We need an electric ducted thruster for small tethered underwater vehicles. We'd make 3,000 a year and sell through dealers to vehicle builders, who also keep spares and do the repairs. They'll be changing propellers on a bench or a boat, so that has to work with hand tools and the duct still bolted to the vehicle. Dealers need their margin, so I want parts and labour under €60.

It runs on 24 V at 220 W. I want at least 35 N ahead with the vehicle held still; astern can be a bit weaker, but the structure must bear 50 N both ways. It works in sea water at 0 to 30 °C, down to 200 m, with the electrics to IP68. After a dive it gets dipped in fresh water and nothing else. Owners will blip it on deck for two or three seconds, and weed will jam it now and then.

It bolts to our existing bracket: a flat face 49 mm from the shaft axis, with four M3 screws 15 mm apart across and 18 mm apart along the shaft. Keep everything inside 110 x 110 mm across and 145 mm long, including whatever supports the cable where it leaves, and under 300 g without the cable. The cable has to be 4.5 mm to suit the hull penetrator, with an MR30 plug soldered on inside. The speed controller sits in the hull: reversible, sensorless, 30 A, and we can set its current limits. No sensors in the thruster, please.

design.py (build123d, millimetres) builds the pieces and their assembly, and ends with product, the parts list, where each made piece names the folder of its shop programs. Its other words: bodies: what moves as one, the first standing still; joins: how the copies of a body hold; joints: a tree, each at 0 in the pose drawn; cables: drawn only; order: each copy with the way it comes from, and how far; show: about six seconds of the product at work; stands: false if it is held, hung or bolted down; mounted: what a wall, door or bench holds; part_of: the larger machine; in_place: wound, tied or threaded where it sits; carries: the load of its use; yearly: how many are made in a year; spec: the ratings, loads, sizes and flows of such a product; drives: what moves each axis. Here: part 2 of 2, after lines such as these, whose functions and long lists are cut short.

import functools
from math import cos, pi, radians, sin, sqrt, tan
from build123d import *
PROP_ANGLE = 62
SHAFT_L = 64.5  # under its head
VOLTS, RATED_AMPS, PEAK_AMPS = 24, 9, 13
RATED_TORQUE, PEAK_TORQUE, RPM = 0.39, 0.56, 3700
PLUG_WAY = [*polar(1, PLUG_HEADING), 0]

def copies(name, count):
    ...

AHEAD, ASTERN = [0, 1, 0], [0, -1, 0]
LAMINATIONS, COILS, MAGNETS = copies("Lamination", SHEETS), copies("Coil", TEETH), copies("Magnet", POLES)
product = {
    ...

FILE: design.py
    "order": [
        {"group": "stack", "steps": [
            # the sheets drop from the die onto a mandrel with the bore's flat, and are pressed to height and baked into one pack
            {"put": LAMINATIONS[:1]},
            *[{"put": [name], "from": AHEAD, "travel": 10} for name in LAMINATIONS[1:]],
            {"put": ["Stack coat-1"], "in_place": "poured"},
            *[{"put": [name], "in_place": "wound"} for name in COILS],
        ]},
        {"group": "bell", "steps": [
            {"put": ["Rotor base-1"]},
            {"put": ["Shaft-1"], "from": ASTERN, "travel": SHAFT_L + 5},
            {"put": ["Flux ring-1"], "from": AHEAD, "travel": SHAFT_L},
            *[{"put": [name], "from": AHEAD, "travel": SHAFT_L} for name in MAGNETS],  # each into its slot of the comb
            # under vacuum, in the rotor's potting mould, whose core is centred on the shaft; the bell is then balanced to G6.3
            {"put": ["Rotor resin-1"], "in_place": "poured"},
        ]},
        {"group": "drive", "steps": [
            {"put": ["Motor base-1"]},
            {"put": ["Phase board-1"], "from": ASTERN, "travel": 35},
            {"put": ["Cable sleeve-1"], "from": AHEAD, "travel": 20},  # with the cable, whose cores are soldered now
            {"put": ["@stack"], "from": ASTERN, "travel": 30},
            # under vacuum, in the stator's potting mould, which is centred on the base and holds the sleeve's head on its seat
            {"put": ["Stator resin-1"], "in_place": "poured"},
            {"put": ["Bush-1"], "from": ASTERN, "travel": 15},
            {"put": ["Bush-2"], "from": AHEAD, "travel": 15},
            {"put": ["@bell"], "from": ASTERN, "travel": 65},
            {"put": ["Collar-1"], "from": AHEAD, "travel": 15},
            {"put": ["Set screw-1"], "from": [cos(radians(PROP_ANGLE)), 0, sin(radians(PROP_ANGLE))], "travel": 20},
            {"put": ["Motor mount-1"], "from": AHEAD, "travel": 80},
            {"put": copies("Base screw", 4), "from": AHEAD, "travel": 75},
            {"put": ["Propeller-1"], "from": ASTERN, "travel": 65},
            {"put": copies("Propeller screw", 2), "from": ASTERN, "travel": 75},
        ]},
        {"put": ["Duct-1"]},
        {"put": copies("Foot insert", 4), "from": [0, 0, -1], "travel": 15},
        {"put": ["@drive"], "from": AHEAD, "travel": 100},
        *[{"put": [name], "from": way, "travel": 15} for name, way in zip(copies("Arm screw", 3), ([1, 0, 0], [-1, 0, 0], [0, 0, 1]))],
        {"put": ["Nose cone-1"], "from": AHEAD, "travel": 180},
        {"put": copies("Nose screw", 2), "from": AHEAD, "travel": 200},
        {"put": ["Plug-1"], "from": PLUG_WAY, "travel": 20},
    ],
    "show": [
        {"move": {"propeller": 180}, "seconds": 1},
        {"move": {"propeller": 1620}, "seconds": 2.5, "steady": True},
        {"move": {"propeller": 1440}, "seconds": 1},
        {"move": {"propeller": 0}, "seconds": 2.5, "steady": True},
    ],
    "spec": {
        "grams": 255,
        "volts": VOLTS,
        "watts": 220,
        "ip": 68,  # of the potted stator and its cable; all else is flooded
        "loads": [{"joint": "propeller", "newton_metres": PEAK_TORQUE}],
    },
}
